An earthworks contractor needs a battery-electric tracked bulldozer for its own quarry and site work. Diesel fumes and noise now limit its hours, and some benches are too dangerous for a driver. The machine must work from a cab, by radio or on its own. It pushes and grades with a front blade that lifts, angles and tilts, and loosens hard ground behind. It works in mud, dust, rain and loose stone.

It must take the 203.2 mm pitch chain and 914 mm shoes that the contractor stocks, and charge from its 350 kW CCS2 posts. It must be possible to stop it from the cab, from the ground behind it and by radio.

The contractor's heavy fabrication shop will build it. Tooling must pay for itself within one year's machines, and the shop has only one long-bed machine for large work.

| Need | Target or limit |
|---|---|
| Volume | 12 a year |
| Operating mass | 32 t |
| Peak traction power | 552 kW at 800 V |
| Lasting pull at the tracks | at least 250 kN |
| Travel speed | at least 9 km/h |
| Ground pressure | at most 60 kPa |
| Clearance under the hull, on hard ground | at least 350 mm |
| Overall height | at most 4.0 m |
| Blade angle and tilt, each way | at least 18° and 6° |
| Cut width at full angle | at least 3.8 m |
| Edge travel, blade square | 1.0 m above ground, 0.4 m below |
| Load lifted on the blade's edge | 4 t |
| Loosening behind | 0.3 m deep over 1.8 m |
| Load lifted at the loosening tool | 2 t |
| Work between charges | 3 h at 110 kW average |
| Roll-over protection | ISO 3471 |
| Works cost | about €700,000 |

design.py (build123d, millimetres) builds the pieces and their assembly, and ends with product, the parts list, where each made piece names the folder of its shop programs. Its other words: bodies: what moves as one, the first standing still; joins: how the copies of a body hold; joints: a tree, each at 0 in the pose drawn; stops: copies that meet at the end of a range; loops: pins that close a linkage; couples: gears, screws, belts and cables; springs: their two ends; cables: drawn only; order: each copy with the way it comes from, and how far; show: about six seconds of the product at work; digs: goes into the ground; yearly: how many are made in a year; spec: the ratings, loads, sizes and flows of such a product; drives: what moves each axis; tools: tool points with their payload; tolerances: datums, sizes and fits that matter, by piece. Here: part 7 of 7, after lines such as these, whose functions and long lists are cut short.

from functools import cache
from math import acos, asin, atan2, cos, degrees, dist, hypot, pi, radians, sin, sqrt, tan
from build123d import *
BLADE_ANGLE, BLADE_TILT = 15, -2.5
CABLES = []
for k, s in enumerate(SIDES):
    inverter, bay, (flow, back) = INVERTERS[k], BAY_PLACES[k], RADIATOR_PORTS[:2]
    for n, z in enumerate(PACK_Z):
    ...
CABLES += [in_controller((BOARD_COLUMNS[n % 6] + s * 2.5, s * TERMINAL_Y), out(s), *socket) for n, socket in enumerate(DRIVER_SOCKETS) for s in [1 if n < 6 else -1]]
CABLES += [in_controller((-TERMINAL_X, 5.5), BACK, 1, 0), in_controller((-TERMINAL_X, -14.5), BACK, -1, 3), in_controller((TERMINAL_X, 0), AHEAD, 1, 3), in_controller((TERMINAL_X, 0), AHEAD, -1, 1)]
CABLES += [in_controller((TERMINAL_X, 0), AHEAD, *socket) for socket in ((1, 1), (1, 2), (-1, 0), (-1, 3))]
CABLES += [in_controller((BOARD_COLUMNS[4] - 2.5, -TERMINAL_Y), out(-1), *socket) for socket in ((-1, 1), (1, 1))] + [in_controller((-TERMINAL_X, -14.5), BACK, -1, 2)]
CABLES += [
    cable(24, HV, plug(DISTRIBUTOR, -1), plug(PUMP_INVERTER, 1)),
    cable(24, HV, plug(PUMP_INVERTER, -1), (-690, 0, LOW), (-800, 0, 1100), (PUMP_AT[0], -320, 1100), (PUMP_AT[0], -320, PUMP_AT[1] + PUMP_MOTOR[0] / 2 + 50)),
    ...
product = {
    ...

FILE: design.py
    # 800 V, 690 A: six packs (2 x 35 mm2 each, 115 A) -> distribution box (fuses, contactors, precharge); charge inlet (2 x 120 mm2, 440 A) into the same box.
    #   The inlet's own controller works pilot, lock and thermistors, and has a 24 V and CAN lead to the box; the isolator in the tail wall breaks the feed of all contactor coils there.
    #   -> two traction inverters (2 x 120 mm2, 345 A) -> three phases (400 A), resolver and brake hose to each motor
    #   -> pump inverter (90 A) -> pump motor; -> battery chiller (6 A); -> air conditioner (4 A); -> converter (5 A)
    #   The cases are bonded to the hull by their screws and the cables' screens; the cab on its rubber mounts and the charge inlet have earth leads.
    # 24 V, 165 A: converter -> standby battery, whose three fused outputs feed
    #   -> the control board (8 A): its drivers work the valves' solenoids (0.8 A each), the brake valve and the contactors' coils;
    #   -> fans and coolant pump (40 A); -> the computer (6 A), and through it the cameras, radars, nose lamps, display, wipers and the roof node with lamps, beacon and antennas (14 A).
    # CAN, with 24 V (0.1 A a sensor), joins the board to inverters, distribution box, computer, radiator and joysticks, through the computer's leads to the remote control's receiver in the roof node, and to the two sensor hubs:
    #   front hub -> stroke sensors of both lift, both angle and the tilt cylinder, and the blade sensor; tail hub -> stroke sensors of both ripper cylinders.
    # Stop, two channels of 24 V, 0.1 A, watched for cross faults: cab button, tail button, both stations on the ripper and the remote control's receiver each have a lead to the safety relay; the cab's reset and the remote control's share the leads of their stops.
    #   Its two force-guided contacts in series (8 A) lie between the board's fuse and the rail that feeds valves, brake release, contactors and the inverters' safe torque off; the board reads that rail back.
    # Oil: strainer -> pump -> tail valve (relief, ripper, brakes) <-> blade valve; tail valve -> cooler -> filter -> tank, behind the baffle; the pump's case drain goes there too.
    # Water: radiator -> inverter -> motor -> radiator on each side; radiator -> pump motor -> its inverter -> chiller -> radiator; chiller -> each stack of packs -> chiller.
    "cables": CABLES,
    "show": [{"move": {"lift": 18}, "seconds": 1.2},
             {"move": {"angle": -30, "tilt": 8}, "seconds": 1.2},
             {"move": {"angle": -BLADE_ANGLE, "tilt": -BLADE_TILT, "lift": -6, "ripper": -36}, "seconds": 1.4},
             {"move": {"right track": 55, "left track": 55}, "seconds": 1.2, "steady": True},
             {"move": {"angle": 0, "tilt": 0, "lift": 0, "ripper": 0}, "seconds": 1.2},
             {"move": {"right track": 110, "left track": 0}, "seconds": 1, "steady": True}],
    "spec": {"grams": 32000000, "volts": 800, "watts": 552000},
}
